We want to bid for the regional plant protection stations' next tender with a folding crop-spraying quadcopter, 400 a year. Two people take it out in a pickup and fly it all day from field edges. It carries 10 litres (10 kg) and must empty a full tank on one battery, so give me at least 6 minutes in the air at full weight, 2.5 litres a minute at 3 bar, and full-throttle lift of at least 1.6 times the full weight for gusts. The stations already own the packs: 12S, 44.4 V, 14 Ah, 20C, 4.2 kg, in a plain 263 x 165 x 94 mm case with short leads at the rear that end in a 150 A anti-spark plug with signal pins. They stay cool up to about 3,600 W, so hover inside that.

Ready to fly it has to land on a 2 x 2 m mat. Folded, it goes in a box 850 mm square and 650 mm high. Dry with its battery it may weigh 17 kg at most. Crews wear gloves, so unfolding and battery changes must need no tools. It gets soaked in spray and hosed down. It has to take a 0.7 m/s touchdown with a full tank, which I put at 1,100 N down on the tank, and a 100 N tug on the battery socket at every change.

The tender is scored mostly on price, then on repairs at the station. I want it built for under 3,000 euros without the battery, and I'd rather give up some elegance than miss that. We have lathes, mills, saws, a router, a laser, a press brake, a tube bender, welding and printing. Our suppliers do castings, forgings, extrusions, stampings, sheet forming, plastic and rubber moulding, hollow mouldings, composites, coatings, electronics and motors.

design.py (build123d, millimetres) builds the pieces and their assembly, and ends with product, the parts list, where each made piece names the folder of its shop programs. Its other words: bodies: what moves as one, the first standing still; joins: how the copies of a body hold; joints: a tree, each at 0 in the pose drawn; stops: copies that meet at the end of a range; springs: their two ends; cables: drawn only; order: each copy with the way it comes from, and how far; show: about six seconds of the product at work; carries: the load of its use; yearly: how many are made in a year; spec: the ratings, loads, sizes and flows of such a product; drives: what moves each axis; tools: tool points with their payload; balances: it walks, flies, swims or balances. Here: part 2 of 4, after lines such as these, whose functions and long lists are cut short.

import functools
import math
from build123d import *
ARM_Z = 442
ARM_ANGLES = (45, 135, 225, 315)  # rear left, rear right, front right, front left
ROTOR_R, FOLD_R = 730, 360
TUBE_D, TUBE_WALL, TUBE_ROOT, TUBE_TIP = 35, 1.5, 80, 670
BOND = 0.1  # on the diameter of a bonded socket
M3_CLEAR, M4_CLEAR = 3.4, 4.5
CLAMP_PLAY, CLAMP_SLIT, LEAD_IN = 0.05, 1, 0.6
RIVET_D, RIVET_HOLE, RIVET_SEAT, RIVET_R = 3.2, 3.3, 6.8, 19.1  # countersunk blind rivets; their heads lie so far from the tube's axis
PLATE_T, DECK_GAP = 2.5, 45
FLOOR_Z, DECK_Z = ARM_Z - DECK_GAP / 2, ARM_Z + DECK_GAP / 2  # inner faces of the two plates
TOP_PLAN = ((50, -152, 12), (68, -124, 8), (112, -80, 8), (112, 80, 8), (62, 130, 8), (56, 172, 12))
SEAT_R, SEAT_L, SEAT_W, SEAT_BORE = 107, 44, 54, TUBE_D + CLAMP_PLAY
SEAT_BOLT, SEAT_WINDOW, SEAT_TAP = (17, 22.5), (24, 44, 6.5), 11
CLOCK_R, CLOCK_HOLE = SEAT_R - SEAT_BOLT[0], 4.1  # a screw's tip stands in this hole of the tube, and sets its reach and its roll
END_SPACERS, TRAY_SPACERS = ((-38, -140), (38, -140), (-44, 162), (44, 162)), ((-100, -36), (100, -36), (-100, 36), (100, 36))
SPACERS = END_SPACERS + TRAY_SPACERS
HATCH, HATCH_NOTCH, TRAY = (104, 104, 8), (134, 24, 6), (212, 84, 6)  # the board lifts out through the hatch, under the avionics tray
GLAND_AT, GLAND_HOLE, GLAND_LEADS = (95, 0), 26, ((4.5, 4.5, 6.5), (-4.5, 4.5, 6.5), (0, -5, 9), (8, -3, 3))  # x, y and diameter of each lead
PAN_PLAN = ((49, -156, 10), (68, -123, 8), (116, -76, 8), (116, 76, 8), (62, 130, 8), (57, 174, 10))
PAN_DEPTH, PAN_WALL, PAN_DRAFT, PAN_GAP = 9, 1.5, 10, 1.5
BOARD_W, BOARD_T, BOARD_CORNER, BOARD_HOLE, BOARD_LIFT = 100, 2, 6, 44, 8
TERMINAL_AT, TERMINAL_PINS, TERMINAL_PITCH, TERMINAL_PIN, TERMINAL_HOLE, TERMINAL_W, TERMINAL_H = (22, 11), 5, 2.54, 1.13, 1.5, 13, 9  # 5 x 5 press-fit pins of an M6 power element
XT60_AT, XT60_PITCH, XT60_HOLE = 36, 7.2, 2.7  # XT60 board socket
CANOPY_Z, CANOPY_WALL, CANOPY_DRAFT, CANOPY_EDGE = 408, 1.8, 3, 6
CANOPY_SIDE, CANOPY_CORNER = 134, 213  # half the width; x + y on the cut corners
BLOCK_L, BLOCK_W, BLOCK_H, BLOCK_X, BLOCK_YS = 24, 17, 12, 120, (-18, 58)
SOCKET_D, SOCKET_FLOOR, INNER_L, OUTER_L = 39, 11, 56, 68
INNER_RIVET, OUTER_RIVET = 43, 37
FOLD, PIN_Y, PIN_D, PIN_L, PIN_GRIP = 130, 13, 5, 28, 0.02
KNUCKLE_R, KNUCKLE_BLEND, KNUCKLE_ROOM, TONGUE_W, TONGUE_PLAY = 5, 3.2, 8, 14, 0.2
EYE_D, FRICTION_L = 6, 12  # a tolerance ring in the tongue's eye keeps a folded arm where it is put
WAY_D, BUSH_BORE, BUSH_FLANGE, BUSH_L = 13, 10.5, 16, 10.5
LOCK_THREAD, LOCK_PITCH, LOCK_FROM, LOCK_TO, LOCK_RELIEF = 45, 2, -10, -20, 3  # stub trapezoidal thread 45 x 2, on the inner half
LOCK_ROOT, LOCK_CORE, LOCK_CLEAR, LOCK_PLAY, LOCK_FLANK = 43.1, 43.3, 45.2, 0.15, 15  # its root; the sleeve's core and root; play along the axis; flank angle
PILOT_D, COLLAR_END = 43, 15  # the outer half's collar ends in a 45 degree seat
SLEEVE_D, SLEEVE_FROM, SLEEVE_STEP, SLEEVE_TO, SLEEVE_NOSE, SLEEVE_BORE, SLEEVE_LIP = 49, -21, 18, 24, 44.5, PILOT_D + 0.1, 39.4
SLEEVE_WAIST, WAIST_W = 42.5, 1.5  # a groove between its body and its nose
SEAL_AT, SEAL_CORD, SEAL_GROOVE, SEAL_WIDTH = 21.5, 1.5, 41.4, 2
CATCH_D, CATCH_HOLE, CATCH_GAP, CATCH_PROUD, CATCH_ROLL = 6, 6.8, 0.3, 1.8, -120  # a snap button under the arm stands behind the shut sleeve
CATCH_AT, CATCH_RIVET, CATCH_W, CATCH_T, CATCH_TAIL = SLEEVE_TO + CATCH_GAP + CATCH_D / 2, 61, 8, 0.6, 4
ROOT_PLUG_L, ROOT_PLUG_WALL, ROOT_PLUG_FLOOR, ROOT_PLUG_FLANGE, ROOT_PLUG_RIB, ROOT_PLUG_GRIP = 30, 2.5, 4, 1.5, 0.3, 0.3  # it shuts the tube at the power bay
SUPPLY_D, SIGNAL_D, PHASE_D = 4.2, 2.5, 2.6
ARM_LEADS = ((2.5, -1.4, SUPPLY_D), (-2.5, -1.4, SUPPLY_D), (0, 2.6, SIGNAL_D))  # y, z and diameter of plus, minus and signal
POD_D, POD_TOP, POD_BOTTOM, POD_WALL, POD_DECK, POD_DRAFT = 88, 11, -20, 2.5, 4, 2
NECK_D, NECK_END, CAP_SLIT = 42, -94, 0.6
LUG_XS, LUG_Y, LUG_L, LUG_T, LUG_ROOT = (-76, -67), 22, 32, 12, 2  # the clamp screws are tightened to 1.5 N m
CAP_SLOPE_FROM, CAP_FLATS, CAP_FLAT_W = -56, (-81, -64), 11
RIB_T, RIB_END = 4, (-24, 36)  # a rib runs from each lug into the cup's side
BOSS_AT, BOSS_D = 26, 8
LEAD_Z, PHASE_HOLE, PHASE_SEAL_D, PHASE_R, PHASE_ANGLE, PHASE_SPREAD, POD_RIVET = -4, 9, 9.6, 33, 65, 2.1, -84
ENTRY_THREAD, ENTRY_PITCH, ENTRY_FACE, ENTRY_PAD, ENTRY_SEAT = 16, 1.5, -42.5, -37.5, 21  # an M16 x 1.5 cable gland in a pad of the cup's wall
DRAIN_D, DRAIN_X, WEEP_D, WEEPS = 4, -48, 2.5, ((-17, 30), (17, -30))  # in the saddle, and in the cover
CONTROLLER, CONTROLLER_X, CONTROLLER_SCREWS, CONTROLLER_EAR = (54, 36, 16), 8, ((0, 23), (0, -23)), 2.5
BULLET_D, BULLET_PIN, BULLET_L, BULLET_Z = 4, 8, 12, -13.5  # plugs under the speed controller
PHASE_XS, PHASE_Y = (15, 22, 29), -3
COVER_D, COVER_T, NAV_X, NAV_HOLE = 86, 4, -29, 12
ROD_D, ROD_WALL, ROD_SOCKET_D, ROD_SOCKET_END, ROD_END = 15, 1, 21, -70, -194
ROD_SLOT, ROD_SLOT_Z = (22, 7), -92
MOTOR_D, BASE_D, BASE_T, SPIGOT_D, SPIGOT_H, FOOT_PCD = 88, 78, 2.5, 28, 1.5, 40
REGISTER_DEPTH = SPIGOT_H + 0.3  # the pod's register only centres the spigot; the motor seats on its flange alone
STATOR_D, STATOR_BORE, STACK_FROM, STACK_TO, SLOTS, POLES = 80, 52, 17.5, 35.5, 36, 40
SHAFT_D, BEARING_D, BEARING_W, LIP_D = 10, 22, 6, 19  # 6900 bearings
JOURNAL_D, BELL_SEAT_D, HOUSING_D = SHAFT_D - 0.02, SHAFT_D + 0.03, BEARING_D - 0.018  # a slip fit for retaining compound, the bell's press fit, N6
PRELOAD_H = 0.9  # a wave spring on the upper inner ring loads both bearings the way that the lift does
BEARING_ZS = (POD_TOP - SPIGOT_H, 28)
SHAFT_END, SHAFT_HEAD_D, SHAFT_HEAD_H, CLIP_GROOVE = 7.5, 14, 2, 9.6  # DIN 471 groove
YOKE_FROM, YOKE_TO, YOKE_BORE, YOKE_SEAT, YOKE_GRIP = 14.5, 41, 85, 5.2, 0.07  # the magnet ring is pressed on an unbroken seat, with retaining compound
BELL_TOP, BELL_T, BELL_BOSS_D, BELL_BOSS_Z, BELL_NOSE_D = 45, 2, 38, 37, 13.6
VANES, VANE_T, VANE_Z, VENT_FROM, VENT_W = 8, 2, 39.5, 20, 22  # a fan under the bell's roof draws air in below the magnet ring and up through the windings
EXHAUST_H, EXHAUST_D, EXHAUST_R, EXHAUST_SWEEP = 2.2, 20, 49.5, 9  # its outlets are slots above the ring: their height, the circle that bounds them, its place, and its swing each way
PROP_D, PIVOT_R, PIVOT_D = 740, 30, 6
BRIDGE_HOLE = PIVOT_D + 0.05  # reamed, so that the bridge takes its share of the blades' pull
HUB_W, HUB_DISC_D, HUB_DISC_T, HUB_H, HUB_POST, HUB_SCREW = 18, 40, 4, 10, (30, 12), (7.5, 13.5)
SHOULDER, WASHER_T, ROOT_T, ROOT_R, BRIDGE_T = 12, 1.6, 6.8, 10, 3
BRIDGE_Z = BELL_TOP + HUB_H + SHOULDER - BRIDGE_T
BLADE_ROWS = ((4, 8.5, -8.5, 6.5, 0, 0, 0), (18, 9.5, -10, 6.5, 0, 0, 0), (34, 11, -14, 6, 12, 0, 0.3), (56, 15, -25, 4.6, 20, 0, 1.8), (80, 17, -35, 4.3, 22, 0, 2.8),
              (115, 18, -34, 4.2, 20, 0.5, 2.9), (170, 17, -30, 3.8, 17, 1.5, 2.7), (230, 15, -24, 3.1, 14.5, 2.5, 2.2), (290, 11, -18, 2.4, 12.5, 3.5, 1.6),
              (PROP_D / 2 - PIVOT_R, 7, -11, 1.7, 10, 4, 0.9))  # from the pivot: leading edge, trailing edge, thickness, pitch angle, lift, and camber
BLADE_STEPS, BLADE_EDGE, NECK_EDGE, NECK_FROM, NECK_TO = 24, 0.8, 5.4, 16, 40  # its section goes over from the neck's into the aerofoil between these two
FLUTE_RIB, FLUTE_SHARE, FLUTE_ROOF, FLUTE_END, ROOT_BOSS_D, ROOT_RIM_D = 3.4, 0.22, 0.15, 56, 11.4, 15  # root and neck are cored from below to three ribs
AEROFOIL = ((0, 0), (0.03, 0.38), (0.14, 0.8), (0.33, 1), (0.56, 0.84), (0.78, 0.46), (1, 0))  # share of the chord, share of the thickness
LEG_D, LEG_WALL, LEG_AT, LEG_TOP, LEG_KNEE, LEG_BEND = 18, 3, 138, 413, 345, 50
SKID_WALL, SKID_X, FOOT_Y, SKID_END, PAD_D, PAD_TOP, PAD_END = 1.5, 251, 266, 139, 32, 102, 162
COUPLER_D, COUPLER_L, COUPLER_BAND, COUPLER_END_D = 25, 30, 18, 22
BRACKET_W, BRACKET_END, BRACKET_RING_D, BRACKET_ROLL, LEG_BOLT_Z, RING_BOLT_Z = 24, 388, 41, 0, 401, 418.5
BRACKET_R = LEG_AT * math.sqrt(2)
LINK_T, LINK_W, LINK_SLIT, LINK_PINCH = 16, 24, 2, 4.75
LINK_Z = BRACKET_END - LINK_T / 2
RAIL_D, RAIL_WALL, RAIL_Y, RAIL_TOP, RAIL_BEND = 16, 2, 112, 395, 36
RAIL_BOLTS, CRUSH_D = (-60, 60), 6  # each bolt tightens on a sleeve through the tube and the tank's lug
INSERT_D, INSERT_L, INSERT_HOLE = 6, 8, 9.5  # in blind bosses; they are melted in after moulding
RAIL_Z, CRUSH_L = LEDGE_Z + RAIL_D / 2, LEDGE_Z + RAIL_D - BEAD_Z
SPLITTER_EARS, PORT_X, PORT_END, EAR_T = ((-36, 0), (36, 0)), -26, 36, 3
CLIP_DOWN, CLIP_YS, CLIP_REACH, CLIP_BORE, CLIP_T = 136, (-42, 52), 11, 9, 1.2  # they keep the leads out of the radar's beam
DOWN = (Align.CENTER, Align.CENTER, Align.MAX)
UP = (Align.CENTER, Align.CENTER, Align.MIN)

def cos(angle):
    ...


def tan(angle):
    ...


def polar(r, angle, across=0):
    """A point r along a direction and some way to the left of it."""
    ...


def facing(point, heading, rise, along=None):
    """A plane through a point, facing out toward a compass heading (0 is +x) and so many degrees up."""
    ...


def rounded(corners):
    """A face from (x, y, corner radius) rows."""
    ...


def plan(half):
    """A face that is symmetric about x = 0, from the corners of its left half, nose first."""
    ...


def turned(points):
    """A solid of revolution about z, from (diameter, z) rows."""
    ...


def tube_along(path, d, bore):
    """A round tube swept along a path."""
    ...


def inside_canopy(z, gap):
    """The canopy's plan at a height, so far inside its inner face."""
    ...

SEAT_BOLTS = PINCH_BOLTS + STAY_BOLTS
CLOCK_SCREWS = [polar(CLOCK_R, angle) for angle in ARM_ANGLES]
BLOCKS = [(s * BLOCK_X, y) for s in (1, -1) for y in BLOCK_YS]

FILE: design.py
def make_top_plate():
    with BuildPart() as plate:
        with BuildSketch():
            add(plan(TOP_PLAN))
            with Locations(*SEAT_BOLTS, *CLOCK_SCREWS):
                Circle(M4_CLEAR / 2, mode=Mode.SUBTRACT)
            with Locations(*SPACERS):
                Circle(M3_CLEAR / 2, mode=Mode.SUBTRACT)
            RectangleRounded(*HATCH, rotation=45, mode=Mode.SUBTRACT)
            for angle in ARM_ANGLES[:2]:  # a finger reaches each arm's plug
                RectangleRounded(*HATCH_NOTCH, rotation=angle, mode=Mode.SUBTRACT)
        extrude(amount=PLATE_T)
    return plate.part


def make_avionics_tray():
    with BuildPart() as tray:
        with BuildSketch():
            RectangleRounded(*TRAY)
            with Locations(*TRAY_SPACERS):
                Circle(M3_CLEAR / 2, mode=Mode.SUBTRACT)
        extrude(amount=PLATE_T)
    return tray.part


@functools.cache
def pan_body(inset=0):
    """The belly pan's hollow, hanging from z = 0: its outer face, or so far inside it."""
    with BuildPart(mode=Mode.PRIVATE) as pan:
        with BuildSketch():
            add(plan(PAN_PLAN))
            if inset:
                offset(amount=-inset / cos(PAN_DRAFT))
        extrude(amount=inset - PAN_DEPTH, taper=PAN_DRAFT)
        fillet(pan.edges().group_by(Axis.Z)[0], 3.5 - inset)
    return pan.part


def make_belly_pan():
    with BuildPart() as pan:
        extrude(inside_canopy(FLOOR_Z, PAN_GAP), amount=-PAN_WALL)
        add(pan_body())
        add(pan_body(PAN_WALL), mode=Mode.SUBTRACT)
        with Locations(*BLOCKS):
            Cylinder(M3_CLEAR / 2, 3 * PAN_WALL, mode=Mode.SUBTRACT)
        with Locations((*GLAND_AT, -PAN_DEPTH)):
            Cylinder(GLAND_HOLE / 2, 3 * PAN_WALL, mode=Mode.SUBTRACT)
    return pan.part


def make_arm_seat():
    """A slit collar that fills the gap between the plates; its closed side carries the arm's moment from one plate to the other."""
    with BuildPart() as seat:
        Box(SEAT_L, SEAT_W, DECK_GAP)
        Cylinder(SEAT_BORE / 2, SEAT_L, rotation=(0, 90, 0), mode=Mode.SUBTRACT)
        with BuildSketch():
            RectangleRounded(*SEAT_WINDOW)
        extrude(amount=DECK_GAP / 2, both=True, mode=Mode.SUBTRACT)
        Box(SEAT_L, SEAT_W, CLAMP_SLIT, align=(Align.CENTER, Align.MIN, Align.CENTER), mode=Mode.SUBTRACT)
        for x in (SEAT_BOLT[0], -SEAT_BOLT[0]):
            with Locations((x, SEAT_BOLT[1], 0)):
                Cylinder(M4_CLEAR / 2, DECK_GAP, align=UP, mode=Mode.SUBTRACT)
                Cylinder(2, DECK_GAP, align=DOWN, mode=Mode.SUBTRACT)
            with Locations((x, -SEAT_BOLT[1], DECK_GAP / 2), (x, -SEAT_BOLT[1], -DECK_GAP / 2)):
                Cylinder(2, 2 * SEAT_TAP, mode=Mode.SUBTRACT)
        with Locations((CLOCK_R - SEAT_R, 0, 0)):
            Cylinder(2, DECK_GAP, align=UP, mode=Mode.SUBTRACT)
        with Locations(Plane.YZ.offset(SEAT_L / 2)):
            Cone(SEAT_BORE / 2, SEAT_BORE / 2 + LEAD_IN, LEAD_IN, align=DOWN, mode=Mode.SUBTRACT)
    return seat.part


def block_section():
    """Across a canopy block, from its screw: the outer side leans with the canopy's wall."""
    wall = lambda z: CANOPY_SIDE - CANOPY_WALL / cos(CANOPY_DRAFT) - (FLOOR_Z + z - CANOPY_Z) * tan(CANOPY_DRAFT) - BLOCK_X - 0.03
    return [(wall(0) - BLOCK_W, 0), (wall(0), 0), (wall(BLOCK_H), BLOCK_H), (wall(0) - BLOCK_W, BLOCK_H)]


def make_canopy_block():
    with BuildPart() as block:
        with BuildSketch(Plane.XZ):
            Polygon(*block_section(), align=None)
        extrude(amount=BLOCK_L / 2, both=True)
        Cylinder(2, 3 * BLOCK_H, mode=Mode.SUBTRACT)
    return block.part


def make_power_board():
    with BuildPart() as board:
        with BuildSketch():
            RectangleRounded(BOARD_W, BOARD_W, BOARD_CORNER)
            with GridLocations(2 * BOARD_HOLE, 2 * BOARD_HOLE, 2, 2):
                Circle(1.6, mode=Mode.SUBTRACT)
            with PolarLocations(XT60_AT, 4):
                with GridLocations(0, XT60_PITCH, 1, 2):
                    Circle(XT60_HOLE / 2, mode=Mode.SUBTRACT)
            with Locations(*[Location((*polar(TERMINAL_AT[0], -45, e * TERMINAL_AT[1]), 0), 45) for e in (1, -1)]):
                with GridLocations(TERMINAL_PITCH, TERMINAL_PITCH, TERMINAL_PINS, TERMINAL_PINS):
                    Circle(TERMINAL_HOLE / 2, mode=Mode.SUBTRACT)
        extrude(amount=BOARD_T)
    return board.part


# ---------------------------------------------------------------- arms and folds
INNER_TUBE_L, OUTER_TUBE_L = FOLD_R - SOCKET_FLOOR - TUBE_ROOT, TUBE_TIP - FOLD_R - SOCKET_FLOOR


def rivet_at(x, roll):
    """The plane of a rivet's head on an arm, facing out: roll 0 is +y, 90 is up."""
    return Plane((x, *polar(RIVET_R, roll)), x_dir=(1, 0, 0), z_dir=(0, *polar(1, roll)))


def rivet_hole():
    return turned([(0, 3), (RIVET_SEAT, 3), (RIVET_SEAT, 0), (RIVET_HOLE, (RIVET_HOLE - RIVET_SEAT) / 2 / tan(59)), (RIVET_HOLE, -5), (0, -5)])


# Each tube's holes, drilled in one jig: the plane over each, and its diameter
INNER_HOLES = [*[(rivet_at(FOLD_R - INNER_RIVET - TUBE_ROOT, roll), RIVET_HOLE) for roll in (0, 180)], (rivet_at(BRACKET_R - TUBE_ROOT, BRACKET_ROLL), RIVET_HOLE), (rivet_at(CLOCK_R - TUBE_ROOT, 90), CLOCK_HOLE)]
OUTER_HOLES = [*[(rivet_at(OUTER_RIVET - SOCKET_FLOOR, roll), RIVET_HOLE) for roll in (0, 180)], (rivet_at(ROTOR_R + POD_RIVET - FOLD_R - SOCKET_FLOOR, -90), RIVET_HOLE),
               (rivet_at(CATCH_AT - SOCKET_FLOOR, CATCH_ROLL), CATCH_HOLE), (rivet_at(CATCH_RIVET - SOCKET_FLOOR, CATCH_ROLL), RIVET_HOLE)]


def arm_tube(length, holes):
    """A tube along x from 0."""
    with BuildPart(mode=Mode.PRIVATE) as tube:
        with BuildSketch(Plane.YZ):
            Circle(TUBE_D / 2)
            Circle(TUBE_D / 2 - TUBE_WALL, mode=Mode.SUBTRACT)
        extrude(amount=length)
        for face, d in holes:
            with Locations(face):
                Cylinder(d / 2, 5, align=DOWN, mode=Mode.SUBTRACT)
    return tube.part


def make_inner_tube():
    return arm_tube(INNER_TUBE_L, INNER_HOLES)


def make_outer_tube():
    return arm_tube(OUTER_TUBE_L, OUTER_HOLES)


ROOT_PLUG_D, ROOT_PLUG_WAIST = TUBE_D - 2 * TUBE_WALL - 1, TUBE_D - 2 * TUBE_WALL - 4  # the waist clears the clocking screw's tip


def root_plug_outside():
    rib = TUBE_D - 2 * TUBE_WALL + 2 * ROOT_PLUG_RIB
    ribs = [row for z in (1, 3.5) for row in ((ROOT_PLUG_D, z), (rib, z + 0.4), (rib, z + 1), (ROOT_PLUG_D, z + 2))]
    return [(TUBE_D - 1, -ROOT_PLUG_FLANGE), (TUBE_D - 1, 0), (ROOT_PLUG_D, 0), *ribs, (ROOT_PLUG_WAIST, 7.5), (ROOT_PLUG_WAIST - 1, ROOT_PLUG_L)]


def make_root_plug():
    """A cup that reaches into the tube from its mouth at z = 0: two ribs seal on the bore, and its floor on the three leads. Its depth leaves them free to be unplugged."""
    floor, mouth, bore = ROOT_PLUG_L - ROOT_PLUG_FLOOR, ROOT_PLUG_D - 2 * ROOT_PLUG_WALL, ROOT_PLUG_WAIST - 2 * ROOT_PLUG_WALL
    with BuildPart() as plug:
        add(turned([(0, floor), (bore - 1, floor), (bore, 7), (mouth, 4), (mouth + 0.4, -ROOT_PLUG_FLANGE), *root_plug_outside(), (0, ROOT_PLUG_L)]))
        for y, z, d in ARM_LEADS:
            with Locations((2 * y, 2 * z, ROOT_PLUG_L)):
                Cylinder((d - ROOT_PLUG_GRIP) / 2, ROOT_PLUG_FLOOR, align=DOWN, mode=Mode.SUBTRACT)
    return plug.part


LOCK_MIDDLE = (LOCK_THREAD + LOCK_CORE) / 2


def lock_tip(floor):
    """The width of the lock thread's groove at its floor."""
    return (LOCK_PITCH + LOCK_PLAY) / 2 - abs(floor - LOCK_MIDDLE) * tan(LOCK_FLANK)


def lock_groove(floor, crest, start, turns):
    """Turns of that groove round z, between two diameters, from a height."""
    mouth = crest + math.copysign(1, crest - floor)
    half = lambda d: (lock_tip(floor) + abs(d - floor) * tan(LOCK_FLANK)) / 2
    with BuildPart(mode=Mode.PRIVATE) as turn:
        with BuildLine() as path:
            Helix(LOCK_PITCH, LOCK_PITCH, LOCK_MIDDLE / 2)
        with BuildSketch(Plane.XZ):
            Polygon(*[(d / 2, s * half(d)) for d, s in ((floor, -1), (mouth, -1), (mouth, 1), (floor, 1))], align=None)
        sweep(path=path.wire(), is_frenet=True)
    return [Pos(0, 0, start + k * LOCK_PITCH) * turn.part for k in range(turns)]


LOCK_START, SLEEVE_START = LOCK_TO - 2 * LOCK_PITCH, LOCK_TO - 1.5 * LOCK_PITCH + LOCK_PLAY / 2  # shut, the flanks bear


# The sleeve is a union nut: it screws on the inner half, and its lip draws the outer half's collar in until the butt faces are clamped.
def inner_hinge_profile():
    """The turned outside of the inner half, as (diameter, x) from its knuckle to its socket's mouth: pilot, thread and socket."""
    return [(PILOT_D, KNUCKLE_R), (PILOT_D, LOCK_FROM + 1), (LOCK_THREAD, LOCK_FROM), (LOCK_THREAD, LOCK_TO), (SOCKET_D, LOCK_TO - (LOCK_THREAD - SOCKET_D) / 2),
            (SOCKET_D, 0.5 - INNER_L), (SOCKET_D - 1, -INNER_L)]


def collar_seat(d):
    return d, COLLAR_END + (PILOT_D - d) / 2


def outer_hinge_profile():
    """The turned outside of the outer half, likewise: collar, seat and socket."""
    return [(PILOT_D, -KNUCKLE_R), collar_seat(PILOT_D), collar_seat(SOCKET_D), (SOCKET_D, OUTER_L - 1.5), (SOCKET_D - 1, OUTER_L)]


def knuckle_outline(side):
    """A hinge half seen along its pin: butt face, knuckle and the relief that lets it fold. side -1 is the inner half."""
    with BuildSketch(mode=Mode.PRIVATE) as outline:
        reach = 13
        Polygon((0, -30), (0, PIN_Y), (side * reach * tan(FOLD / 2), PIN_Y + reach), (side * 80, PIN_Y + reach), (side * 80, -30), align=None)
        with Locations((0, PIN_Y)):
            Circle(KNUCKLE_R)
        fillet([v for v in outline.vertices() if abs(math.hypot(v.X, v.Y - PIN_Y) - KNUCKLE_R) < 0.01 and side * v.X > -0.01], KNUCKLE_BLEND)
    return outline.sketch


def hinge_half(side, profile, rivets):
    """What both halves share: socket, cable way, knuckle and two rivet holes."""
    mouth, bore = profile[-1][1], TUBE_D + BOND
    with BuildPart(mode=Mode.PRIVATE) as half:
        with BuildSketch():
            Polygon(*[(x, d / 2) for d, x in [*profile, (bore + 1, mouth), (bore, mouth - side * 0.5), (bore, side * SOCKET_FLOOR),
                                             (WAY_D, side * SOCKET_FLOOR), (WAY_D, -side * KNUCKLE_R)]], align=None)
        revolve(axis=Axis.X)
        extrude(knuckle_outline(side), amount=30, both=True, mode=Mode.INTERSECT)
        with Locations(*[rivet_at(side * rivets, roll) for roll in (0, 180)]):
            add(rivet_hole(), mode=Mode.SUBTRACT)
    return half.part


def make_inner_hinge():
    with BuildPart() as hinge:
        add(hinge_half(-1, inner_hinge_profile(), INNER_RIVET))
        for turn in lock_groove(LOCK_ROOT, LOCK_THREAD, LOCK_START, 8):
            add(Rot(0, 90, 0) * turn, mode=Mode.SUBTRACT)
        with BuildSketch(Plane.YZ.offset(-KNUCKLE_ROOM)):  # the fork
            RectangleRounded(40, TONGUE_W + TONGUE_PLAY, 4, align=(Align.MIN, Align.CENTER))
        extrude(amount=20, mode=Mode.SUBTRACT)
        with Locations((0, PIN_Y, 0)):
            Cylinder((PIN_D - PIN_GRIP) / 2, 50, mode=Mode.SUBTRACT)
    return hinge.part


def make_outer_hinge():
    with BuildPart() as hinge:
        add(hinge_half(1, outer_hinge_profile(), OUTER_RIVET))
        for side in (1, -1):  # room for the fork each side of the tongue
            with BuildSketch(Plane.XY.offset(side * TONGUE_W / 2)):
                with Locations((0, PIN_Y)):
                    Circle(KNUCKLE_ROOM)
            extrude(amount=side * 20, mode=Mode.SUBTRACT)
        with Locations((0, PIN_Y, 0)):
            Cylinder(EYE_D / 2, 50, mode=Mode.SUBTRACT)
        with Locations(rivet_at(CATCH_AT, CATCH_ROLL)):  # the snap button and its rivet
            Cylinder(CATCH_HOLE / 2, 8, mode=Mode.SUBTRACT)
        with Locations(rivet_at(CATCH_RIVET, CATCH_ROLL)):
            add(rivet_hole(), mode=Mode.SUBTRACT)
    return hinge.part


def sleeve_outside():
    return [(SLEEVE_D - 1.6, SLEEVE_FROM), (SLEEVE_D, SLEEVE_FROM + 0.8), (SLEEVE_D, SLEEVE_STEP - 2.25), (SLEEVE_NOSE, SLEEVE_STEP), (SLEEVE_NOSE, SLEEVE_TO - 0.5), (SLEEVE_NOSE - 1, SLEEVE_TO)]


SLEEVE_THREAD_END, RELIEF_D = LOCK_FROM - 1, LOCK_CLEAR + 0.2
RUN_OUT = (RELIEF_D - LOCK_CORE) / 2  # the thread ends in a 45 degree chamfer, which leaves no fin on its last turn


def sleeve_inside():
    """From the mouth: thread, relief, pilot, seat and lip."""
    pilot = SLEEVE_THREAD_END + LOCK_RELIEF
    return [(LOCK_CLEAR + 0.4, SLEEVE_FROM), (LOCK_CORE, SLEEVE_FROM + 1.15), (LOCK_CORE, SLEEVE_THREAD_END - RUN_OUT), (RELIEF_D, SLEEVE_THREAD_END), (RELIEF_D, pilot),
            (SLEEVE_BORE, pilot), collar_seat(SLEEVE_BORE), collar_seat(SLEEVE_LIP), (SLEEVE_LIP, SLEEVE_TO)]


def make_lock_sleeve():
    with BuildPart() as sleeve:
        add(turned([*sleeve_outside(), *reversed(sleeve_inside())]))
        for turn in lock_groove(LOCK_CLEAR, LOCK_CORE, SLEEVE_START, 7):
            add(turn, mode=Mode.SUBTRACT)
        with Locations((0, 0, SLEEVE_STEP)):
            add(ring(SLEEVE_WAIST, SLEEVE_D, WAIST_W), mode=Mode.SUBTRACT)
        with Locations((0, 0, SEAL_AT)):  # the O-ring's groove
            Cylinder(SEAL_GROOVE / 2, SEAL_WIDTH, mode=Mode.SUBTRACT)
    return sleeve.part


# ---------------------------------------------------------------- motor pod
BOSSES = [(s * BOSS_AT, t * BOSS_AT) for s in (1, -1) for t in (1, -1)]
FOOT_SCREWS = [polar(FOOT_PCD / 2, 45 + 90 * k) for k in range(4)]
LUG_SCREWS = [(x, s * LUG_Y) for x in LUG_XS for s in (1, -1)]
DECK_UNDER = POD_TOP - POD_DECK
PHASE_AT = polar(PHASE_R, PHASE_ANGLE)
PHASE_LEADS = [polar(PHASE_SPREAD, 210 - 120 * k) for k in range(3)]
ENTRY = Plane((ENTRY_FACE, 0, LEAD_Z), x_dir=(0, 1, 0), z_dir=(-1, 0, 0))


def half_shell(side, x0, x1, lift=0):
    """Half of the tube clamp with its lugs, above (1) or below (-1) z = 0, drafted away from there."""
    with BuildPart(mode=Mode.PRIVATE) as shell:
        with BuildSketch(Plane.YZ.offset(x0)):
            with Locations((0, -side * 0.8)):
                Circle(NECK_D / 2 + 0.4)
        extrude(amount=x1 - x0)
        with BuildSketch(Plane.XY.offset(side * lift)):
            with Locations(((x0 + x1) / 2, 0)):
                Rectangle(x1 - x0, 2 * NECK_D)
        extrude(amount=NECK_D / 2 if side > 0 else POD_BOTTOM, taper=POD_DRAFT, mode=Mode.INTERSECT)
        with BuildSketch(Plane.XY.offset(side * lift)):
            with Locations((sum(LUG_XS) / 2, 0)):
                RectangleRounded(LUG_L, 2 * LUG_Y + 9, 4)
        extrude(amount=side * (LUG_T - lift), taper=POD_DRAFT)
        fillet([e for e in shell.edges(Select.NEW) if abs(e.center().Z) > lift + 0.01], LUG_ROOT)
    return shell.part


def saddle(x0, x1):
    with BuildPart(mode=Mode.PRIVATE) as bore:
        with BuildSketch(Plane.YZ.offset(x0)):
            Circle(TUBE_D / 2)
        extrude(amount=x1 - x0)
    return bore.part


@functools.cache
def pod_casting():
    lean = lambda z: POD_D - 2 * abs(z) * tan(POD_DRAFT)
    with BuildPart(mode=Mode.PRIVATE) as cup:
        add(turned([(0, POD_TOP), (lean(POD_TOP), POD_TOP), (POD_D, 0), (lean(POD_BOTTOM), POD_BOTTOM), (0, POD_BOTTOM)]))
    with BuildPart(mode=Mode.PRIVATE) as room:  # for the speed controller
        with BuildSketch(Plane.XY.offset(POD_BOTTOM)) as mouth:
            Circle(lean(POD_BOTTOM) / 2 - POD_WALL)
            with PolarLocations(BOSS_AT / cos(45) + 4, 4, 45):
                SlotCenterToCenter(8, BOSS_D - 1, mode=Mode.SUBTRACT)
            with Locations((ENTRY_PAD, 0)):
                Rectangle(10, POD_D, align=(Align.MAX, Align.CENTER), mode=Mode.SUBTRACT)
            fillet([v for v in mouth.vertices() if math.hypot(v.X, v.Y) > lean(POD_BOTTOM) / 2 - POD_WALL - 0.01 and abs(v.Y) > 1], 2)
        extrude(amount=DECK_UNDER - POD_BOTTOM, taper=1.5)
        fillet(room.edges().group_by(Axis.Z)[-1], 1)
    with BuildPart(mode=Mode.PRIVATE) as pod:
        add(half_shell(-1, NECK_END, -30))
        with BuildSketch():
            half = [(LUG_XS[1], LUG_Y + 2), RIB_END]
            Polygon(*[(x, -y) for x, y in half], *reversed(half), align=None)
        extrude(amount=-RIB_T, taper=POD_DRAFT)
        add(saddle(NECK_END - 1, -29) - turned([(0, 0), (POD_D, 0), (2 * POD_D - lean(POD_BOTTOM), POD_BOTTOM), (0, POD_BOTTOM)]), mode=Mode.SUBTRACT)
        add(cup.part)
        add(room.part, mode=Mode.SUBTRACT)
    return pod.part


def make_motor_pod():
    with BuildPart() as pod:
        add(pod_casting())
        with Locations((0, 0, POD_TOP)):  # the motor's register
            Cylinder(SPIGOT_D / 2 + 0.025, REGISTER_DEPTH, align=DOWN, mode=Mode.SUBTRACT)
            Cylinder(LIP_D / 2, 2 * POD_DECK, align=DOWN, mode=Mode.SUBTRACT)
            with Locations(PHASE_AT):
                Cylinder(PHASE_HOLE / 2, 2 * POD_DECK, align=DOWN, mode=Mode.SUBTRACT)
            with Locations(*CONTROLLER_SCREWS):
                Cylinder(1.5, 2 * POD_DECK, align=DOWN, mode=Mode.SUBTRACT)
        with Locations(Plane((0, 0, DECK_UNDER), x_dir=(1, 0, 0), z_dir=(0, 0, -1))):
            with Locations(*FOOT_SCREWS):
                Cone(M4_CLEAR / 2, 4.5, 2.25, align=DOWN, mode=Mode.SUBTRACT)
                Cylinder(M4_CLEAR / 2, POD_DECK, align=DOWN, mode=Mode.SUBTRACT)
        with Locations(*[(*at, POD_BOTTOM) for at in BOSSES]):
            Cylinder(1.5, 9, align=UP, mode=Mode.SUBTRACT)
        with Locations(*LUG_SCREWS):
            Cylinder(2, 3 * LUG_T, mode=Mode.SUBTRACT)
        with Locations(ENTRY):
            Cylinder(ENTRY_SEAT / 2, 3, align=UP, mode=Mode.SUBTRACT)
            Cylinder(ENTRY_THREAD / 2, 8, align=DOWN, mode=Mode.SUBTRACT)
        with Locations((DRAIN_X, 0, POD_BOTTOM)):  # what gets past the clamp runs out here
            Cylinder(DRAIN_D / 2, 2 * POD_WALL, align=UP, mode=Mode.SUBTRACT)
        with Locations(rivet_at(POD_RIVET, -90)):  # a rivet sets the rotor's axis upright, and keeps the pod on its tube
            add(rivet_hole(), mode=Mode.SUBTRACT)
    return pod.part


CAP_SLOPE = facing((CAP_SLOPE_FROM, 0, NECK_D / 2), 0, 52)


def clamp_room(start):
    with BuildPart(mode=Mode.PRIVATE) as room:
        add(saddle(start, -29))
        split(bisect_by=CAP_SLOPE.offset(-POD_WALL), keep=Keep.BOTTOM)
    return room.part


@functools.cache
def clamp_casting():
    with BuildPart(mode=Mode.PRIVATE) as clamp:
        add(half_shell(1, NECK_END, -30, CAP_SLIT))
        split(bisect_by=CAP_SLOPE, keep=Keep.BOTTOM)
        add(clamp_room(NECK_END - 1), mode=Mode.SUBTRACT)
        add(turned([(0, 0), (POD_D + 0.6, 0), (POD_D + 2.4, 24), (0, 24)]), mode=Mode.SUBTRACT)
        for x in CAP_FLATS:  # two flats across its back
            with BuildSketch(Plane.XZ):
                with Locations((x, NECK_D / 2 - 1.3)):
                    Trapezoid(CAP_FLAT_W + 4, 2, 45, rotation=180, align=(Align.CENTER, Align.MAX))
            extrude(amount=12, both=True, mode=Mode.SUBTRACT)
    return clamp.part


def make_pod_clamp():
    with BuildPart() as clamp:
        add(clamp_casting())
        with Locations(*LUG_SCREWS):
            Cylinder(M4_CLEAR / 2, 3 * LUG_T, mode=Mode.SUBTRACT)
    return clamp.part

def make_pod_cover():
    """With the drop rod's socket; z = 0 is the pod's rim."""
    depth = POD_BOTTOM - ROD_SOCKET_END
    with BuildPart() as cover:
        add(turned([(0, 0), (COVER_D, 0), (COVER_D - 0.1, 1 - COVER_T), (COVER_D - 2, -COVER_T), (ROD_SOCKET_D + 4, -COVER_T), (ROD_SOCKET_D, -COVER_T - 2),
                    (ROD_SOCKET_D - 0.9, -depth), (ROD_D + 1.6, -depth), (ROD_D + 1, 0.6 - depth), (ROD_D + BOND, -COVER_T), (0, -COVER_T)]))
        with Locations(*BOSSES):
            Cylinder(M3_CLEAR / 2, 3 * COVER_T, mode=Mode.SUBTRACT)
        with Locations((NAV_X, 0)):
            Cylinder(NAV_HOLE / 2, 3 * COVER_T, mode=Mode.SUBTRACT)
        with Locations(*WEEPS):
            Cylinder(WEEP_D / 2, 3 * COVER_T, mode=Mode.SUBTRACT)
    return cover.part


ROD_TOP = POD_BOTTOM - COVER_T


def make_drop_rod():
    with BuildPart() as rod:
        with BuildSketch():
            Circle(ROD_D / 2)
            Circle(ROD_D / 2 - ROD_WALL, mode=Mode.SUBTRACT)
        extrude(amount=ROD_END - ROD_TOP)
        with BuildSketch(Plane.YZ):  # the hose goes in here
            with Locations((0, ROD_SLOT_Z - ROD_TOP)):
                SlotOverall(*ROD_SLOT, rotation=90)
        extrude(amount=-ROD_D, mode=Mode.SUBTRACT)
    return rod.part


# ---------------------------------------------------------------- motor
BASE_TOP = BEARING_ZS[1] + BEARING_W + 1.5
BASE_HOLES = [polar(18.5, 90 * k) for k in range(4)]


def base_outside():
    flange = POD_TOP + BASE_T
    return [(SPIGOT_D - 0.6, BEARING_ZS[0]), (SPIGOT_D, BEARING_ZS[0] + 0.3), (SPIGOT_D, POD_TOP), (BASE_D, POD_TOP), (BASE_D, flange), (STATOR_BORE + 3, flange),
            (STATOR_BORE + 3, STACK_FROM), (STATOR_BORE - 0.04, STACK_FROM), (STATOR_BORE - 0.04, BASE_TOP - 0.5), (STATOR_BORE - 1.04, BASE_TOP)]


def make_stator_base():
    with BuildPart() as base:
        add(turned([*base_outside(), (LIP_D, BASE_TOP), (LIP_D, BEARING_ZS[1] + BEARING_W), (HOUSING_D, BEARING_ZS[1] + BEARING_W),
                    (HOUSING_D, BEARING_ZS[0] + 0.3), (BEARING_D + 0.6, BEARING_ZS[0])]))
        with Locations(*[(*at, POD_TOP) for at in FOOT_SCREWS]):
            Cylinder(2, 11, align=UP, mode=Mode.SUBTRACT)
        with Locations(*[(*at, POD_TOP + BASE_T) for at in BASE_HOLES]):
            Cylinder(5, BASE_TOP, align=UP, mode=Mode.SUBTRACT)
        with Locations((*PHASE_AT, POD_TOP)):
            Cylinder(PHASE_HOLE / 2, BASE_T, align=UP, mode=Mode.SUBTRACT)
    return base.part


BEARING_SPACER = (BEARING_D - 0.2, LIP_D, BEARING_ZS[1] - BEARING_ZS[0] - BEARING_W)  # outside, bore, length


def make_bearing_spacer():
    d, bore, length = BEARING_SPACER
    with BuildPart() as spacer:
        add(turned([(bore, 0), (d - 0.6, 0), (d, 0.3), (d, length - 0.3), (d - 0.6, length), (bore, length)]))
    return spacer.part


def shaft_profile():
    groove = BEARING_ZS[0] - 1
    return [(SHAFT_D - 0.6, SHAFT_END), (JOURNAL_D, SHAFT_END + 0.3), (JOURNAL_D, groove), (CLIP_GROOVE, groove), (CLIP_GROOVE, groove + 1.1), (JOURNAL_D, groove + 1.1),
            (JOURNAL_D, BELL_BOSS_Z - 2.5), (BELL_SEAT_D, BELL_BOSS_Z - 2), (BELL_SEAT_D, BELL_TOP), (SHAFT_HEAD_D, BELL_TOP),
            (SHAFT_HEAD_D, BELL_TOP + SHAFT_HEAD_H - 0.4), (SHAFT_HEAD_D - 0.8, BELL_TOP + SHAFT_HEAD_H)]


def make_rotor_shaft():
    with BuildPart() as shaft:
        add(turned([(0, SHAFT_END), *shaft_profile(), (0, BELL_TOP + SHAFT_HEAD_H)]))
    return shaft.part


HUB_SCREWS = [(s * HUB_SCREW[0], t * HUB_SCREW[1]) for s in (1, -1) for t in (1, -1)]
BELL_RIM_BORE = YOKE_BORE - 4
BELL_NOSE_Z, BELL_RIM_Z = BEARING_ZS[1] + BEARING_W + PRELOAD_H, YOKE_TO - YOKE_SEAT


def bell_outside():
    seat = YOKE_BORE + YOKE_GRIP
    return [(BELL_NOSE_D, BELL_NOSE_Z), (BELL_NOSE_D, BELL_RIM_Z), (seat - 0.6, BELL_RIM_Z), (seat, BELL_RIM_Z + 0.3), (seat, YOKE_TO),
            (MOTOR_D, YOKE_TO), (MOTOR_D, BELL_TOP - 1), (MOTOR_D - 5, BELL_TOP)]


def bell_vents():
    """The fan's passages between its vanes, out to the rim's inner face."""
    slope, lean, rim = tan(180 / VANES), VANE_T / 2 / cos(180 / VANES), BELL_RIM_BORE / 2
    half = [(VENT_FROM, VENT_FROM * slope - lean, 3.2), ((VENT_W / 2 + lean) / slope, VENT_W / 2, 8), (MOTOR_D / 2 + 5, VENT_W / 2, 0)]
    with BuildSketch(mode=Mode.PRIVATE) as vents:
        with PolarLocations(0, VANES):
            add(rounded([*[(x, -y, r) for x, y, r in half], *reversed(half)]))
        Circle(rim, mode=Mode.INTERSECT)
        fillet([v for v in vents.vertices() if math.hypot(v.X, v.Y) > rim - 0.01 and abs(v.Y) > 1], 3.2)
    return vents.sketch


def make_rotor_bell():
    with BuildPart() as bell:
        add(turned([(SHAFT_D, BELL_NOSE_Z), *bell_outside(), (SHAFT_D + 0.8, BELL_TOP), (SHAFT_D, BELL_TOP - 0.4)]))
        with BuildSketch(Plane.XY.offset(BELL_BOSS_Z)):  # room for the stator's base
            Circle(BELL_RIM_BORE / 2)
            Circle(BELL_NOSE_D / 2, mode=Mode.SUBTRACT)
        extrude(amount=-10, mode=Mode.SUBTRACT)
        with BuildSketch(Plane.XY.offset(VANE_Z)):  # room for the windings
            Circle(BELL_RIM_BORE / 2)
            Circle(BELL_BOSS_D / 2, mode=Mode.SUBTRACT)
        extrude(amount=-10, mode=Mode.SUBTRACT)
        with BuildSketch(Plane.XY.offset(BELL_TOP - BELL_T)):
            add(bell_vents())
        extrude(amount=-10, mode=Mode.SUBTRACT)
        with BuildSketch(Plane.XY.offset(BELL_TOP - BELL_T)):
            with PolarLocations(0, VANES):
                SlotArc(Edge.make_circle(EXHAUST_R, start_angle=-EXHAUST_SWEEP, end_angle=EXHAUST_SWEEP), EXHAUST_D)
        extrude(amount=-EXHAUST_H, mode=Mode.SUBTRACT)
        with Locations(*[(*at, BELL_TOP) for at in HUB_SCREWS]):
            Cylinder(2, 20, mode=Mode.SUBTRACT)
    return bell.part


# ---------------------------------------------------------------- propeller
PIVOTS = [(PIVOT_R, 0), (-PIVOT_R, 0)]


def hub_levels():
    """The hub's outline up to each height."""
    with BuildSketch(mode=Mode.PRIVATE) as bar:
        SlotCenterToCenter(2 * PIVOT_R, HUB_W)
    with BuildSketch(mode=Mode.PRIVATE) as foot:
        add(bar.sketch)
        Circle(HUB_DISC_D / 2)
        fillet([v for v in foot.vertices() if abs(v.X) < HUB_DISC_D / 2 and abs(v.Y) > 1], 5.5)
    with BuildSketch(mode=Mode.PRIVATE) as post:
        RectangleRounded(*HUB_POST, 4)
    return [(foot.sketch, HUB_DISC_T), (bar.sketch, HUB_H), (post.sketch, BRIDGE_Z - BELL_TOP)]


def make_propeller_hub():
    with BuildPart() as hub:
        for outline, height in hub_levels():
            extrude(outline, amount=height)
        Cylinder(SHAFT_HEAD_D / 2 + 0.03, SHAFT_HEAD_H + 0.3, align=UP, mode=Mode.SUBTRACT)  # pilot
        with Locations(*HUB_SCREWS):
            Cylinder(M4_CLEAR / 2, 3 * HUB_DISC_T, mode=Mode.SUBTRACT)
        with Locations(*PIVOTS):
            Cylinder(2.5, 3 * HUB_H, mode=Mode.SUBTRACT)
        with Locations((0, 0, BRIDGE_Z - BELL_TOP)):
            Cylinder(2, 11, align=DOWN, mode=Mode.SUBTRACT)
    return hub.part


def bridge_blank(hole):
    with BuildPart(mode=Mode.PRIVATE) as bridge:
        with BuildSketch() as flat:
            Rectangle(2 * PIVOT_R, HUB_POST[1])
            with Locations(*PIVOTS):
                Circle(HUB_W / 2 - 1)
            fillet([v for v in flat.vertices() if abs(abs(v.Y) - HUB_POST[1] / 2) < 0.01], 5)
            with Locations(*PIVOTS):
                Circle(hole / 2, mode=Mode.SUBTRACT)
            Circle(M4_CLEAR / 2, mode=Mode.SUBTRACT)
            with Locations((PIVOT_R / 2 - 0.5, 0), (0.5 - PIVOT_R / 2, 0)):
                SlotOverall(15, 4, mode=Mode.SUBTRACT)
        extrude(amount=BRIDGE_T)
    return bridge.part


def make_hub_bridge():
    return bridge_blank(BRIDGE_HOLE)


def blade_rows():
    """The blade's rows at short steps, on a curve that passes through the given ones without overshooting."""
    rates = [[(v - u) / (b[0] - a[0]) for u, v in zip(a, b)] for a, b in zip(BLADE_ROWS, BLADE_ROWS[1:])]
    slopes = [rates[0], *([2 * p * q / (p + q) if p * q > 0 else 0 for p, q in zip(a, b)] for a, b in zip(rates, rates[1:])), rates[-1]]
    rows, first, last = [], BLADE_ROWS[0][0], BLADE_ROWS[-1][0]
    for i in range(BLADE_STEPS + 1):
        x = first + (last - first) * (i / BLADE_STEPS + 3 * (i / BLADE_STEPS) ** 2) / 4
        k = max(j for j in range(len(rates)) if BLADE_ROWS[j][0] <= x)
        h = BLADE_ROWS[k + 1][0] - BLADE_ROWS[k][0]
        t = (x - BLADE_ROWS[k][0]) / h
        rows.append([(1 + 2 * t) * (1 - t) ** 2 * a + t * (1 - t) ** 2 * h * p + t * t * (3 - 2 * t) * b + t * t * (t - 1) * h * q
                     for a, b, p, q in zip(BLADE_ROWS[k], BLADE_ROWS[k + 1], slopes[k], slopes[k + 1])])
    return rows


def mean_line(share, x, lead, trail, thick, pitch, lift, camber):
    """A point of a row's arched middle line, at a share of the chord from the leading edge."""
    y = lead + (trail - lead) * share
    return Vector(x, y, lift + y * tan(pitch) + 4 * camber * share * (1 - share))


def neck_share(x):
    """1 in the neck, 0 in the aerofoil, and a smooth step between."""
    t = min(1, max(0, (NECK_TO - x) / (NECK_TO - NECK_FROM)))
    return t * t * (3 - 2 * t)


def blade_section(*row):
    """An aerofoil across the blade, sheared to its pitch; less of its thickness lies under the middle line than over it, and the neck is nearly rectangular."""
    thick, full, at = row[3], neck_share(row[0]), lambda share, high: mean_line(share, *row) + (0, 0, high)
    edge, upper = BLADE_EDGE + full * (NECK_EDGE - BLADE_EDGE), 0.55 - 0.05 * full
    over, under = ([at(s, side * (edge / 2 + t * (part * thick - edge / 2))) for s, t in AEROFOIL] for side, part in ((1, upper), (-1, 1 - upper)))
    steps = [math.sqrt(s) for s, _ in AEROFOIL]
    return Wire([Edge.make_spline(over, parameters=steps), Edge.make_line(over[-1], under[-1]),
                 Edge.make_spline(under[::-1], parameters=[1 - s for s in steps[::-1]]), Edge.make_line(under[0], over[0])])


def flute_section(side, *row):
    """One of the two flutes beside the neck's middle rib; past FLUTE_END it runs out."""
    near = 0.42 + 0.08 * neck_share(row[0]) + side * FLUTE_RIB / 2 / (row[1] - row[2])
    roof = FLUTE_ROOF + max(0, row[0] - FLUTE_END) / 4
    a, b = (mean_line(share, *row) - (0, 0, roof) for share in (near, near + side * FLUTE_SHARE))
    return Wire.make_polygon([a, b, b + (0, -side * 0.3, -8), a + (0, side * 0.3, -8)])


def blade(spin):
    """A blade along x from its pivot; spin 1 leads with its +y edge."""
    with BuildPart(mode=Mode.PRIVATE) as part:
        add(Solid.make_loft([blade_section(*row) for row in blade_rows()]))
        with BuildSketch(Plane.XZ):  # the root, with a barrelled rim
            with BuildLine():
                rim = ThreePointArc((0.6 - ROOT_R, ROOT_T / 2), (-ROOT_R, 0), (0.6 - ROOT_R, -ROOT_T / 2))
                Polyline(rim @ 1, (0, -ROOT_T / 2), (0, ROOT_T / 2), rim @ 0)
            make_face()
        revolve(axis=Axis.Z)
        with BuildPart(mode=Mode.SUBTRACT):
            add(turned([(ROOT_BOSS_D + 0.4, -FLUTE_ROOF), (ROOT_RIM_D - 0.4, -FLUTE_ROOF), (ROOT_RIM_D, -ROOT_T), (ROOT_BOSS_D, -ROOT_T)]))
            with BuildSketch(Plane.XY.offset(1)):
                Rectangle(ROOT_R, FLUTE_RIB + 0.2, align=(Align.MIN, Align.CENTER))
            extrude(amount=-ROOT_T - 2, taper=1.5, mode=Mode.SUBTRACT)
        rows = [(ROOT_BOSS_D / 2, *BLADE_ROWS[0][1:]), *[row for row in blade_rows()[1:] if row[0] < FLUTE_END + 20]]
        for side in (1, -1):
            add(Solid.make_loft([flute_section(side, *row) for row in rows]), mode=Mode.SUBTRACT)
        Cylinder(PIVOT_D / 2 + 0.1, 2 * ROOT_T, mode=Mode.SUBTRACT)
        if spin < 0:
            mirror(about=Plane.XZ, mode=Mode.REPLACE)
    return part.part


def make_left_blade():
    return blade(1)


def make_right_blade():
    return blade(-1)


# ---------------------------------------------------------------- landing gear
def leg_corners(hand):
    """Top, knee, foot and skid end of a leg, from its top; hand 1 is the rear left and front right one."""
    return [Vector(0, 0, 0), Vector(0, 0, LEG_KNEE - LEG_TOP), Vector(SKID_X - LEG_AT, hand * (FOOT_Y - LEG_AT), PAD_D / 2 - LEG_TOP),
            Vector(SKID_X - LEG_AT, hand * (SKID_END - LEG_AT), PAD_D / 2 - LEG_TOP)]


def bent(corners, radius):
    with BuildLine(mode=Mode.PRIVATE) as line:
        FilletPolyline(*corners, radius=radius)
    return line.wire()


def leg(hand):
    with BuildPart(mode=Mode.PRIVATE) as part:
        add(tube_along(bent(leg_corners(hand), LEG_BEND), LEG_D, LEG_D - 2 * LEG_WALL))
        with Locations(Plane((0, 0, LEG_BOLT_Z - LEG_TOP), z_dir=(-hand, 1, 0)), Plane((0, 0, LINK_Z - LEG_TOP), z_dir=(0, 1, 0))):
            Cylinder(M4_CLEAR / 2, 2 * LEG_D, mode=Mode.SUBTRACT)
    return part.part


def make_left_leg():
    return leg(1)


def make_right_leg():
    return leg(-1)


def make_skid_bar():
    with BuildPart() as bar:
        with BuildSketch():
            Circle(LEG_D / 2)
            Circle(LEG_D / 2 - SKID_WALL, mode=Mode.SUBTRACT)
        extrude(amount=SKID_END, both=True)
    return bar.part


def coupler_outside():
    half = [(COUPLER_END_D - 1, COUPLER_L / 2), (COUPLER_END_D, COUPLER_L / 2 - 0.5), (COUPLER_END_D, COUPLER_BAND / 2 + 1.5), (COUPLER_D, COUPLER_BAND / 2)]
    return [*half, *[(d, -z) for d, z in reversed(half)]]


def make_skid_coupler():
    bore, end = LEG_D + BOND, COUPLER_L / 2
    with BuildPart() as coupler:
        add(turned([*coupler_outside(), (bore, -end), (bore, end - 0.4), (bore + 0.8, end)]))
    return coupler.part


def bracket_section():
    """Across the arm: a ring round the tube and the block under it."""
    with BuildSketch(mode=Mode.PRIVATE) as section:
        Circle(BRACKET_RING_D / 2)
        Rectangle(BRACKET_W, ARM_Z - BRACKET_END, align=(Align.CENTER, Align.MAX))
        fillet([v for v in section.vertices() if -BRACKET_RING_D / 2 < v.Y < -1], 5.5)
        Circle((TUBE_D + CLAMP_PLAY) / 2, mode=Mode.SUBTRACT)
    return section.sketch


def make_leg_bracket():
    """A slit clamp: the upper bolt draws its ring tight on the arm, the lower one its socket on the leg."""
    socket = LEG_D + BOND
    with BuildPart() as bracket:
        with BuildSketch(Plane.YZ):
            add(bracket_section())
        extrude(amount=BRACKET_W / 2, both=True)
        with Locations((0, 0, BRACKET_END - ARM_Z)):
            Cylinder(socket / 2, LEG_TOP - BRACKET_END, align=UP, mode=Mode.SUBTRACT)
            Cone(socket / 2 + LEAD_IN, socket / 2, LEAD_IN, align=UP, mode=Mode.SUBTRACT)
        Box(BRACKET_W, CLAMP_SLIT, ARM_Z - BRACKET_END, align=DOWN, mode=Mode.SUBTRACT)
        with Locations(*[(0, 0, z - ARM_Z) for z in (LEG_BOLT_Z, RING_BOLT_Z)]):
            Cylinder(M4_CLEAR / 2, 2 * BRACKET_W, rotation=(90, 0, 0), mode=Mode.SUBTRACT)
        with Locations(rivet_at(0, BRACKET_ROLL)):  # a rivet sets its place and its roll; it keeps off the crown, where a slit ring bends most
            add(rivet_hole(), mode=Mode.SUBTRACT)
    return bracket.part


LINK_SPAN = LEG_AT - RAIL_Y
LINK_BORES = ((0, LEG_D + BOND), (-LINK_SPAN, RAIL_D + BOND))
LINK_SCREWS = [(-(LINK_SPAN + (LEG_D - RAIL_D) / 2) / 2, s * LINK_PINCH) for s in (1, -1)]  # y and z, in the middle of the web


def link_outline():
    with BuildSketch(mode=Mode.PRIVATE) as outline:
        with Locations((0, -LINK_SPAN / 2)):
            RectangleRounded(LINK_W, LINK_SPAN + LINK_W, 7)
    return outline.sketch


def make_rail_link():
    """The leg goes through it at the origin, the rail at -y. Two screws across the slit between the bores pinch both tubes; the long bolt through them sets their height."""
    with BuildPart() as link:
        extrude(link_outline(), amount=LINK_T / 2, both=True)
        for y, d in LINK_BORES:
            with Locations((0, y)):
                add(turned([(0, LINK_T / 2), (d + 2 * LEAD_IN, LINK_T / 2), (d, LINK_T / 2 - LEAD_IN), (d, LEAD_IN - LINK_T / 2), (d + 2 * LEAD_IN, -LINK_T / 2), (0, -LINK_T / 2)]), mode=Mode.SUBTRACT)
        Box(LINK_SLIT, LINK_SPAN, LINK_T, align=(Align.CENTER, Align.MAX, Align.CENTER), mode=Mode.SUBTRACT)
        with Locations(*[Plane((0, *at), z_dir=(1, 0, 0)) for at in LINK_SCREWS]):
            Cylinder(M3_CLEAR / 2, LINK_W, align=UP, mode=Mode.SUBTRACT)
            Cylinder(1.5, LINK_W, align=DOWN, mode=Mode.SUBTRACT)
        Cylinder(M4_CLEAR / 2, 4 * LINK_W, rotation=(90, 0, 0), mode=Mode.SUBTRACT)
    return link.part


def rail_corners():
    return [Vector(0, -RAIL_Y, RAIL_TOP - RAIL_Z), Vector(0, -RAIL_Y, 0), Vector(0, RAIL_Y, 0), Vector(0, RAIL_Y, RAIL_TOP - RAIL_Z)]


def make_tank_rail():
    with BuildPart() as rail:
        add(tube_along(bent(rail_corners(), RAIL_BEND), RAIL_D, RAIL_D - 2 * RAIL_WALL))
        with Locations(*[(0, y) for y in RAIL_BOLTS]):
            Cylinder((CRUSH_D + 0.1) / 2, 2 * RAIL_D, mode=Mode.SUBTRACT)
        with Locations((0, 0, LINK_Z - RAIL_Z)):
            Cylinder(M4_CLEAR / 2, 3 * RAIL_Y, rotation=(90, 0, 0), mode=Mode.SUBTRACT)
    return rail.part


# ---------------------------------------------------------------- bought parts
PITCHES = {3: 0.5, 4: 0.7, 5: 0.8}


def socket_screw(d, length, style="cap"):
    """ISO 4762 cap, ISO 7380 button or ISO 10642 countersunk screw."""
    tip = 0.12 * d
    shank = [(0, -length), (d - 2 * tip, -length), (d, tip - length)]
    cap, button = {3: 5.5, 4: 7}[d], 1.9 * d
    head = {"cap": [(d, 0), (cap, 0), (cap, 0.9 * d), (0.9 * cap, d), (0, d)],
            "button": [(d, 0), (button, 0), (button, 0.08 * d), (0.9 * button, 0.22 * d), (0.7 * button, 0.42 * d), (0.42 * button, 0.55 * d), (0, 0.55 * d)],
            "sunk": [(d, -0.62 * d), (2.24 * d, 0), (0, 0)]}[style]
    with BuildPart() as screw:
        add(turned(shank + head))
        with BuildSketch(Plane.XY.offset(head[-1][1])):
            RegularPolygon((0.39 if style == "cap" else 0.32) * d, 6, major_radius=False)
        extrude(amount=-(0.55 if style == "cap" else 0.35) * d, mode=Mode.SUBTRACT)
    return screw.part


def shoulder_screw(d, length, thread, reach, head, head_h):
    with BuildPart() as screw:
        add(turned([(0, -reach), (thread - 1, -reach), (thread, 0.5 - reach), (thread, -2.4), (0.77 * thread, -2.4), (0.77 * thread, 0), (d, 0), (d, length), (head, length),
                    (head, length + head_h - 0.4), (head - 0.8, length + head_h), (0, length + head_h)]))
        with BuildSketch(Plane.XY.offset(length + head_h)):
            RegularPolygon(d / 4, 6, major_radius=False)
        extrude(amount=-2.4, mode=Mode.SUBTRACT)
    return screw.part


def ring(bore, d, height):
    return turned([(bore, 0), (d, 0), (d, height), (bore, height)])


def dowel(d, length):
    return turned([(0, 0), (0.8 * d, 0), (d, 0.1 * d), (d, length - 0.1 * d), (0.8 * d, length), (0, length)])


def make_rivet(back=TUBE_D / 2 - TUBE_WALL - RIVET_R):
    """Drawn set, with its closed, round end inside the tube, behind the face at back."""
    head = RIVET_SEAT - 0.1
    return turned([(0, -1), (2, -1), (2, 0.2), (head, 0.1), (head, -0.03), (RIVET_D, (RIVET_D - RIVET_SEAT) / 2 / tan(59)), (RIVET_D, back), (4.6, back - 1), (4.4, back - 2.2), (3, back - 3.2), (0, back - 3.5)])


CATCH_FACE = math.sqrt((TUBE_D / 2 - TUBE_WALL) ** 2 - (CATCH_W / 2) ** 2) - RIVET_R  # the strip's edges lie on the tube's bore
CATCH_L = CATCH_RIVET - CATCH_AT


def make_button_leaf():
    """The snap button's straight leaf, from its rivet at the origin."""
    with BuildPart() as leaf:
        with BuildSketch(Plane.XY.offset(CATCH_FACE)):
            with Locations((CATCH_TAIL, 0)):
                RectangleRounded(CATCH_TAIL + CATCH_L + CATCH_W / 2, CATCH_W, 3, align=(Align.MAX, Align.CENTER))
            Circle(RIVET_HOLE / 2, mode=Mode.SUBTRACT)
        extrude(amount=-CATCH_T)
    return leaf.part


def make_snap_button():
    top = SOCKET_D / 2 + CATCH_PROUD - RIVET_R
    with BuildPart() as button:
        with Locations((-CATCH_L, 0, 0)):
            add(turned([(0, CATCH_FACE), (CATCH_D, CATCH_FACE), (CATCH_D, top - 0.4), (CATCH_D - 0.8, top), (0, top)]))
    return button.part


def make_rail_plug():
    bore = RAIL_D - 2 * RAIL_WALL
    ribs = [row for z in (-8, -5.5, -3) for row in ((bore - 2, z), (bore + 0.06, z + 1.2), (bore + 0.06, z + 1.7), (bore - 2, z + 1.7))]
    return turned([(0, -8), *ribs, (bore - 2, 0), (RAIL_D, 0), (RAIL_D, 1), (RAIL_D - 2, 2), (0, 2)])


def make_cable_bush():
    return turned([(BUSH_BORE, -BUSH_L), (WAY_D - 0.6, -BUSH_L), (WAY_D - BOND, 1 - BUSH_L), (WAY_D - BOND, 0), (BUSH_FLANGE, 0), (BUSH_FLANGE, 1), (BUSH_BORE + 1.4, 1), (BUSH_BORE, 0.3)])


def hex_nut(d, flats, height, collar=0):
    with BuildPart() as nut:
        with BuildSketch():
            RegularPolygon(flats / 2, 6, major_radius=False)
        extrude(amount=height)
        if collar:
            add(turned([(0, height), (flats - 0.4, height), (flats - 0.4, height + collar - 0.5), (flats - 1.4, height + collar), (0, height + collar)]))
        Cylinder(d / 2, 4 * height, mode=Mode.SUBTRACT)
    return nut.part


def make_pod_gland():
    """Its sealing ring stands on z = 0. Its insert has a hole for each lead, and the dome nut squeezes it round them."""
    with BuildPart() as gland:
        add(turned([(0, -7), (ENTRY_THREAD - 1.4, -7), (ENTRY_THREAD, -6.3), (ENTRY_THREAD, 0), (19, 0), (19, 1), (16, 1), (16, 7), (18, 7), (18, 17), (16.5, 21), (12.5, 23), (0, 23)]))
        for low, high in ((1, 5.5), (6.5, 14.5)):  # the hexagons of body and nut
            with BuildSketch(Plane.XY.offset(low)):
                RegularPolygon(9.5, 6, major_radius=False)
            extrude(amount=high - low)
        with Locations((0, 0, 5.5)):
            Cylinder(5.4, 13, align=DOWN, mode=Mode.SUBTRACT)
        for y, z, d in ARM_LEADS:
            with Locations((y, -z)):
                Cylinder(d / 2, 50, mode=Mode.SUBTRACT)
    return gland.part


def make_phase_sleeve():
    """It is pushed into the pod's deck up to its flange; the hole squeezes it shut on each phase lead."""
    flange, top = PHASE_SEAL_D + 2, POD_DECK - 0.2
    with BuildPart() as sleeve:
        add(turned([(0, -1.5), (flange, -1.5), (flange, 0), (PHASE_SEAL_D, 0), (PHASE_SEAL_D, top - 0.8), (PHASE_SEAL_D - 1, top), (0, top)]))
        with Locations(*PHASE_LEADS):
            Cylinder(PHASE_D / 2, 2 * POD_DECK, mode=Mode.SUBTRACT)
    return sleeve.part


def make_tank_insert():
    return turned([(4, -INSERT_L), (4, 0), (INSERT_D, 0), (INSERT_D, 1 - INSERT_L), (INSERT_D - 1, -INSERT_L)])


def make_lead_clip():
    with BuildPart() as clip:
        with BuildSketch(Plane.YZ):
            with Locations((-CLIP_REACH, CLIP_BORE / 2 + CLIP_T)):
                Circle(CLIP_BORE / 2 + CLIP_T)
            with Locations((-CLIP_REACH, 0)):
                Rectangle(CLIP_REACH + 5, EAR_T, align=(Align.MIN, Align.MIN))
            with Locations((-CLIP_REACH, CLIP_BORE / 2 + CLIP_T)):
                Circle(CLIP_BORE / 2, mode=Mode.SUBTRACT)
        extrude(amount=5, both=True)
        Cylinder(M4_CLEAR / 2, 3 * EAR_T, mode=Mode.SUBTRACT)
    return clip.part


def make_sleeve_seal():
    """Drawn round; its groove squeezes it by a fifth."""
    with BuildPart() as seal:
        Torus((SOCKET_D + SEAL_CORD) / 2, SEAL_CORD / 2)
    return seal.part


def make_circlip():
    with BuildPart() as clip:
        with BuildSketch():
            with Locations((0, 0.36)):
                Circle(CLIP_GROOVE / 2 + 1.44)
            with Locations((-2.7, -2.9), (2.7, -2.9)):
                Rectangle(3, 8.1, align=(Align.CENTER, Align.MAX))
            Circle(8.1, mode=Mode.INTERSECT)
            Circle(CLIP_GROOVE / 2, mode=Mode.SUBTRACT)
            Rectangle(2.4, 12, align=(Align.CENTER, Align.MAX), mode=Mode.SUBTRACT)
            with Locations((-2.7, -6), (2.7, -6)):
                Circle(0.75, mode=Mode.SUBTRACT)
        extrude(amount=1)
    return clip.part


def make_stator():
    with BuildPart() as stator:
        with BuildSketch(Plane.XY.offset(STACK_FROM)):
            Circle(STATOR_D / 2)
            Circle(STATOR_BORE / 2, mode=Mode.SUBTRACT)
            with PolarLocations(STATOR_D / 2, SLOTS, 180 / SLOTS):
                Rectangle(21, 1.2, mode=Mode.SUBTRACT)
        extrude(amount=STACK_TO - STACK_FROM)
        for z in (STACK_FROM - 3, STACK_TO):  # the coils' ends
            with BuildSketch(Plane.XY.offset(z)):
                with PolarLocations(34.5, SLOTS):
                    Rectangle(8, 3.9)
            extrude(amount=3)
    return stator.part


def make_magnet_ring():
    with BuildPart() as yoke:
        with Locations((0, 0, YOKE_FROM)):
            add(ring(YOKE_BORE, MOTOR_D, YOKE_TO - YOKE_FROM))
        with BuildSketch(Plane.XY.offset(STACK_FROM)):
            with PolarLocations(STATOR_D / 2 + 1.8, POLES):
                Rectangle(2.6, 5.2)
        extrude(amount=STACK_TO - STACK_FROM)
    return yoke.part


# The speed controller's sockets for the motor's phases, facing out. Its supply and signal leads are potted in its end.
BULLETS = [Plane((x, PHASE_Y, BULLET_Z), z_dir=(0, 1, 0)) for x in PHASE_XS]


def make_bullet_plug():
    return turned([(0, -BULLET_PIN), (BULLET_D - 1, -BULLET_PIN), (BULLET_D, 0.8 - BULLET_PIN), (BULLET_D, 0), (5.5, 0), (5.5, BULLET_L), (0, BULLET_L)])
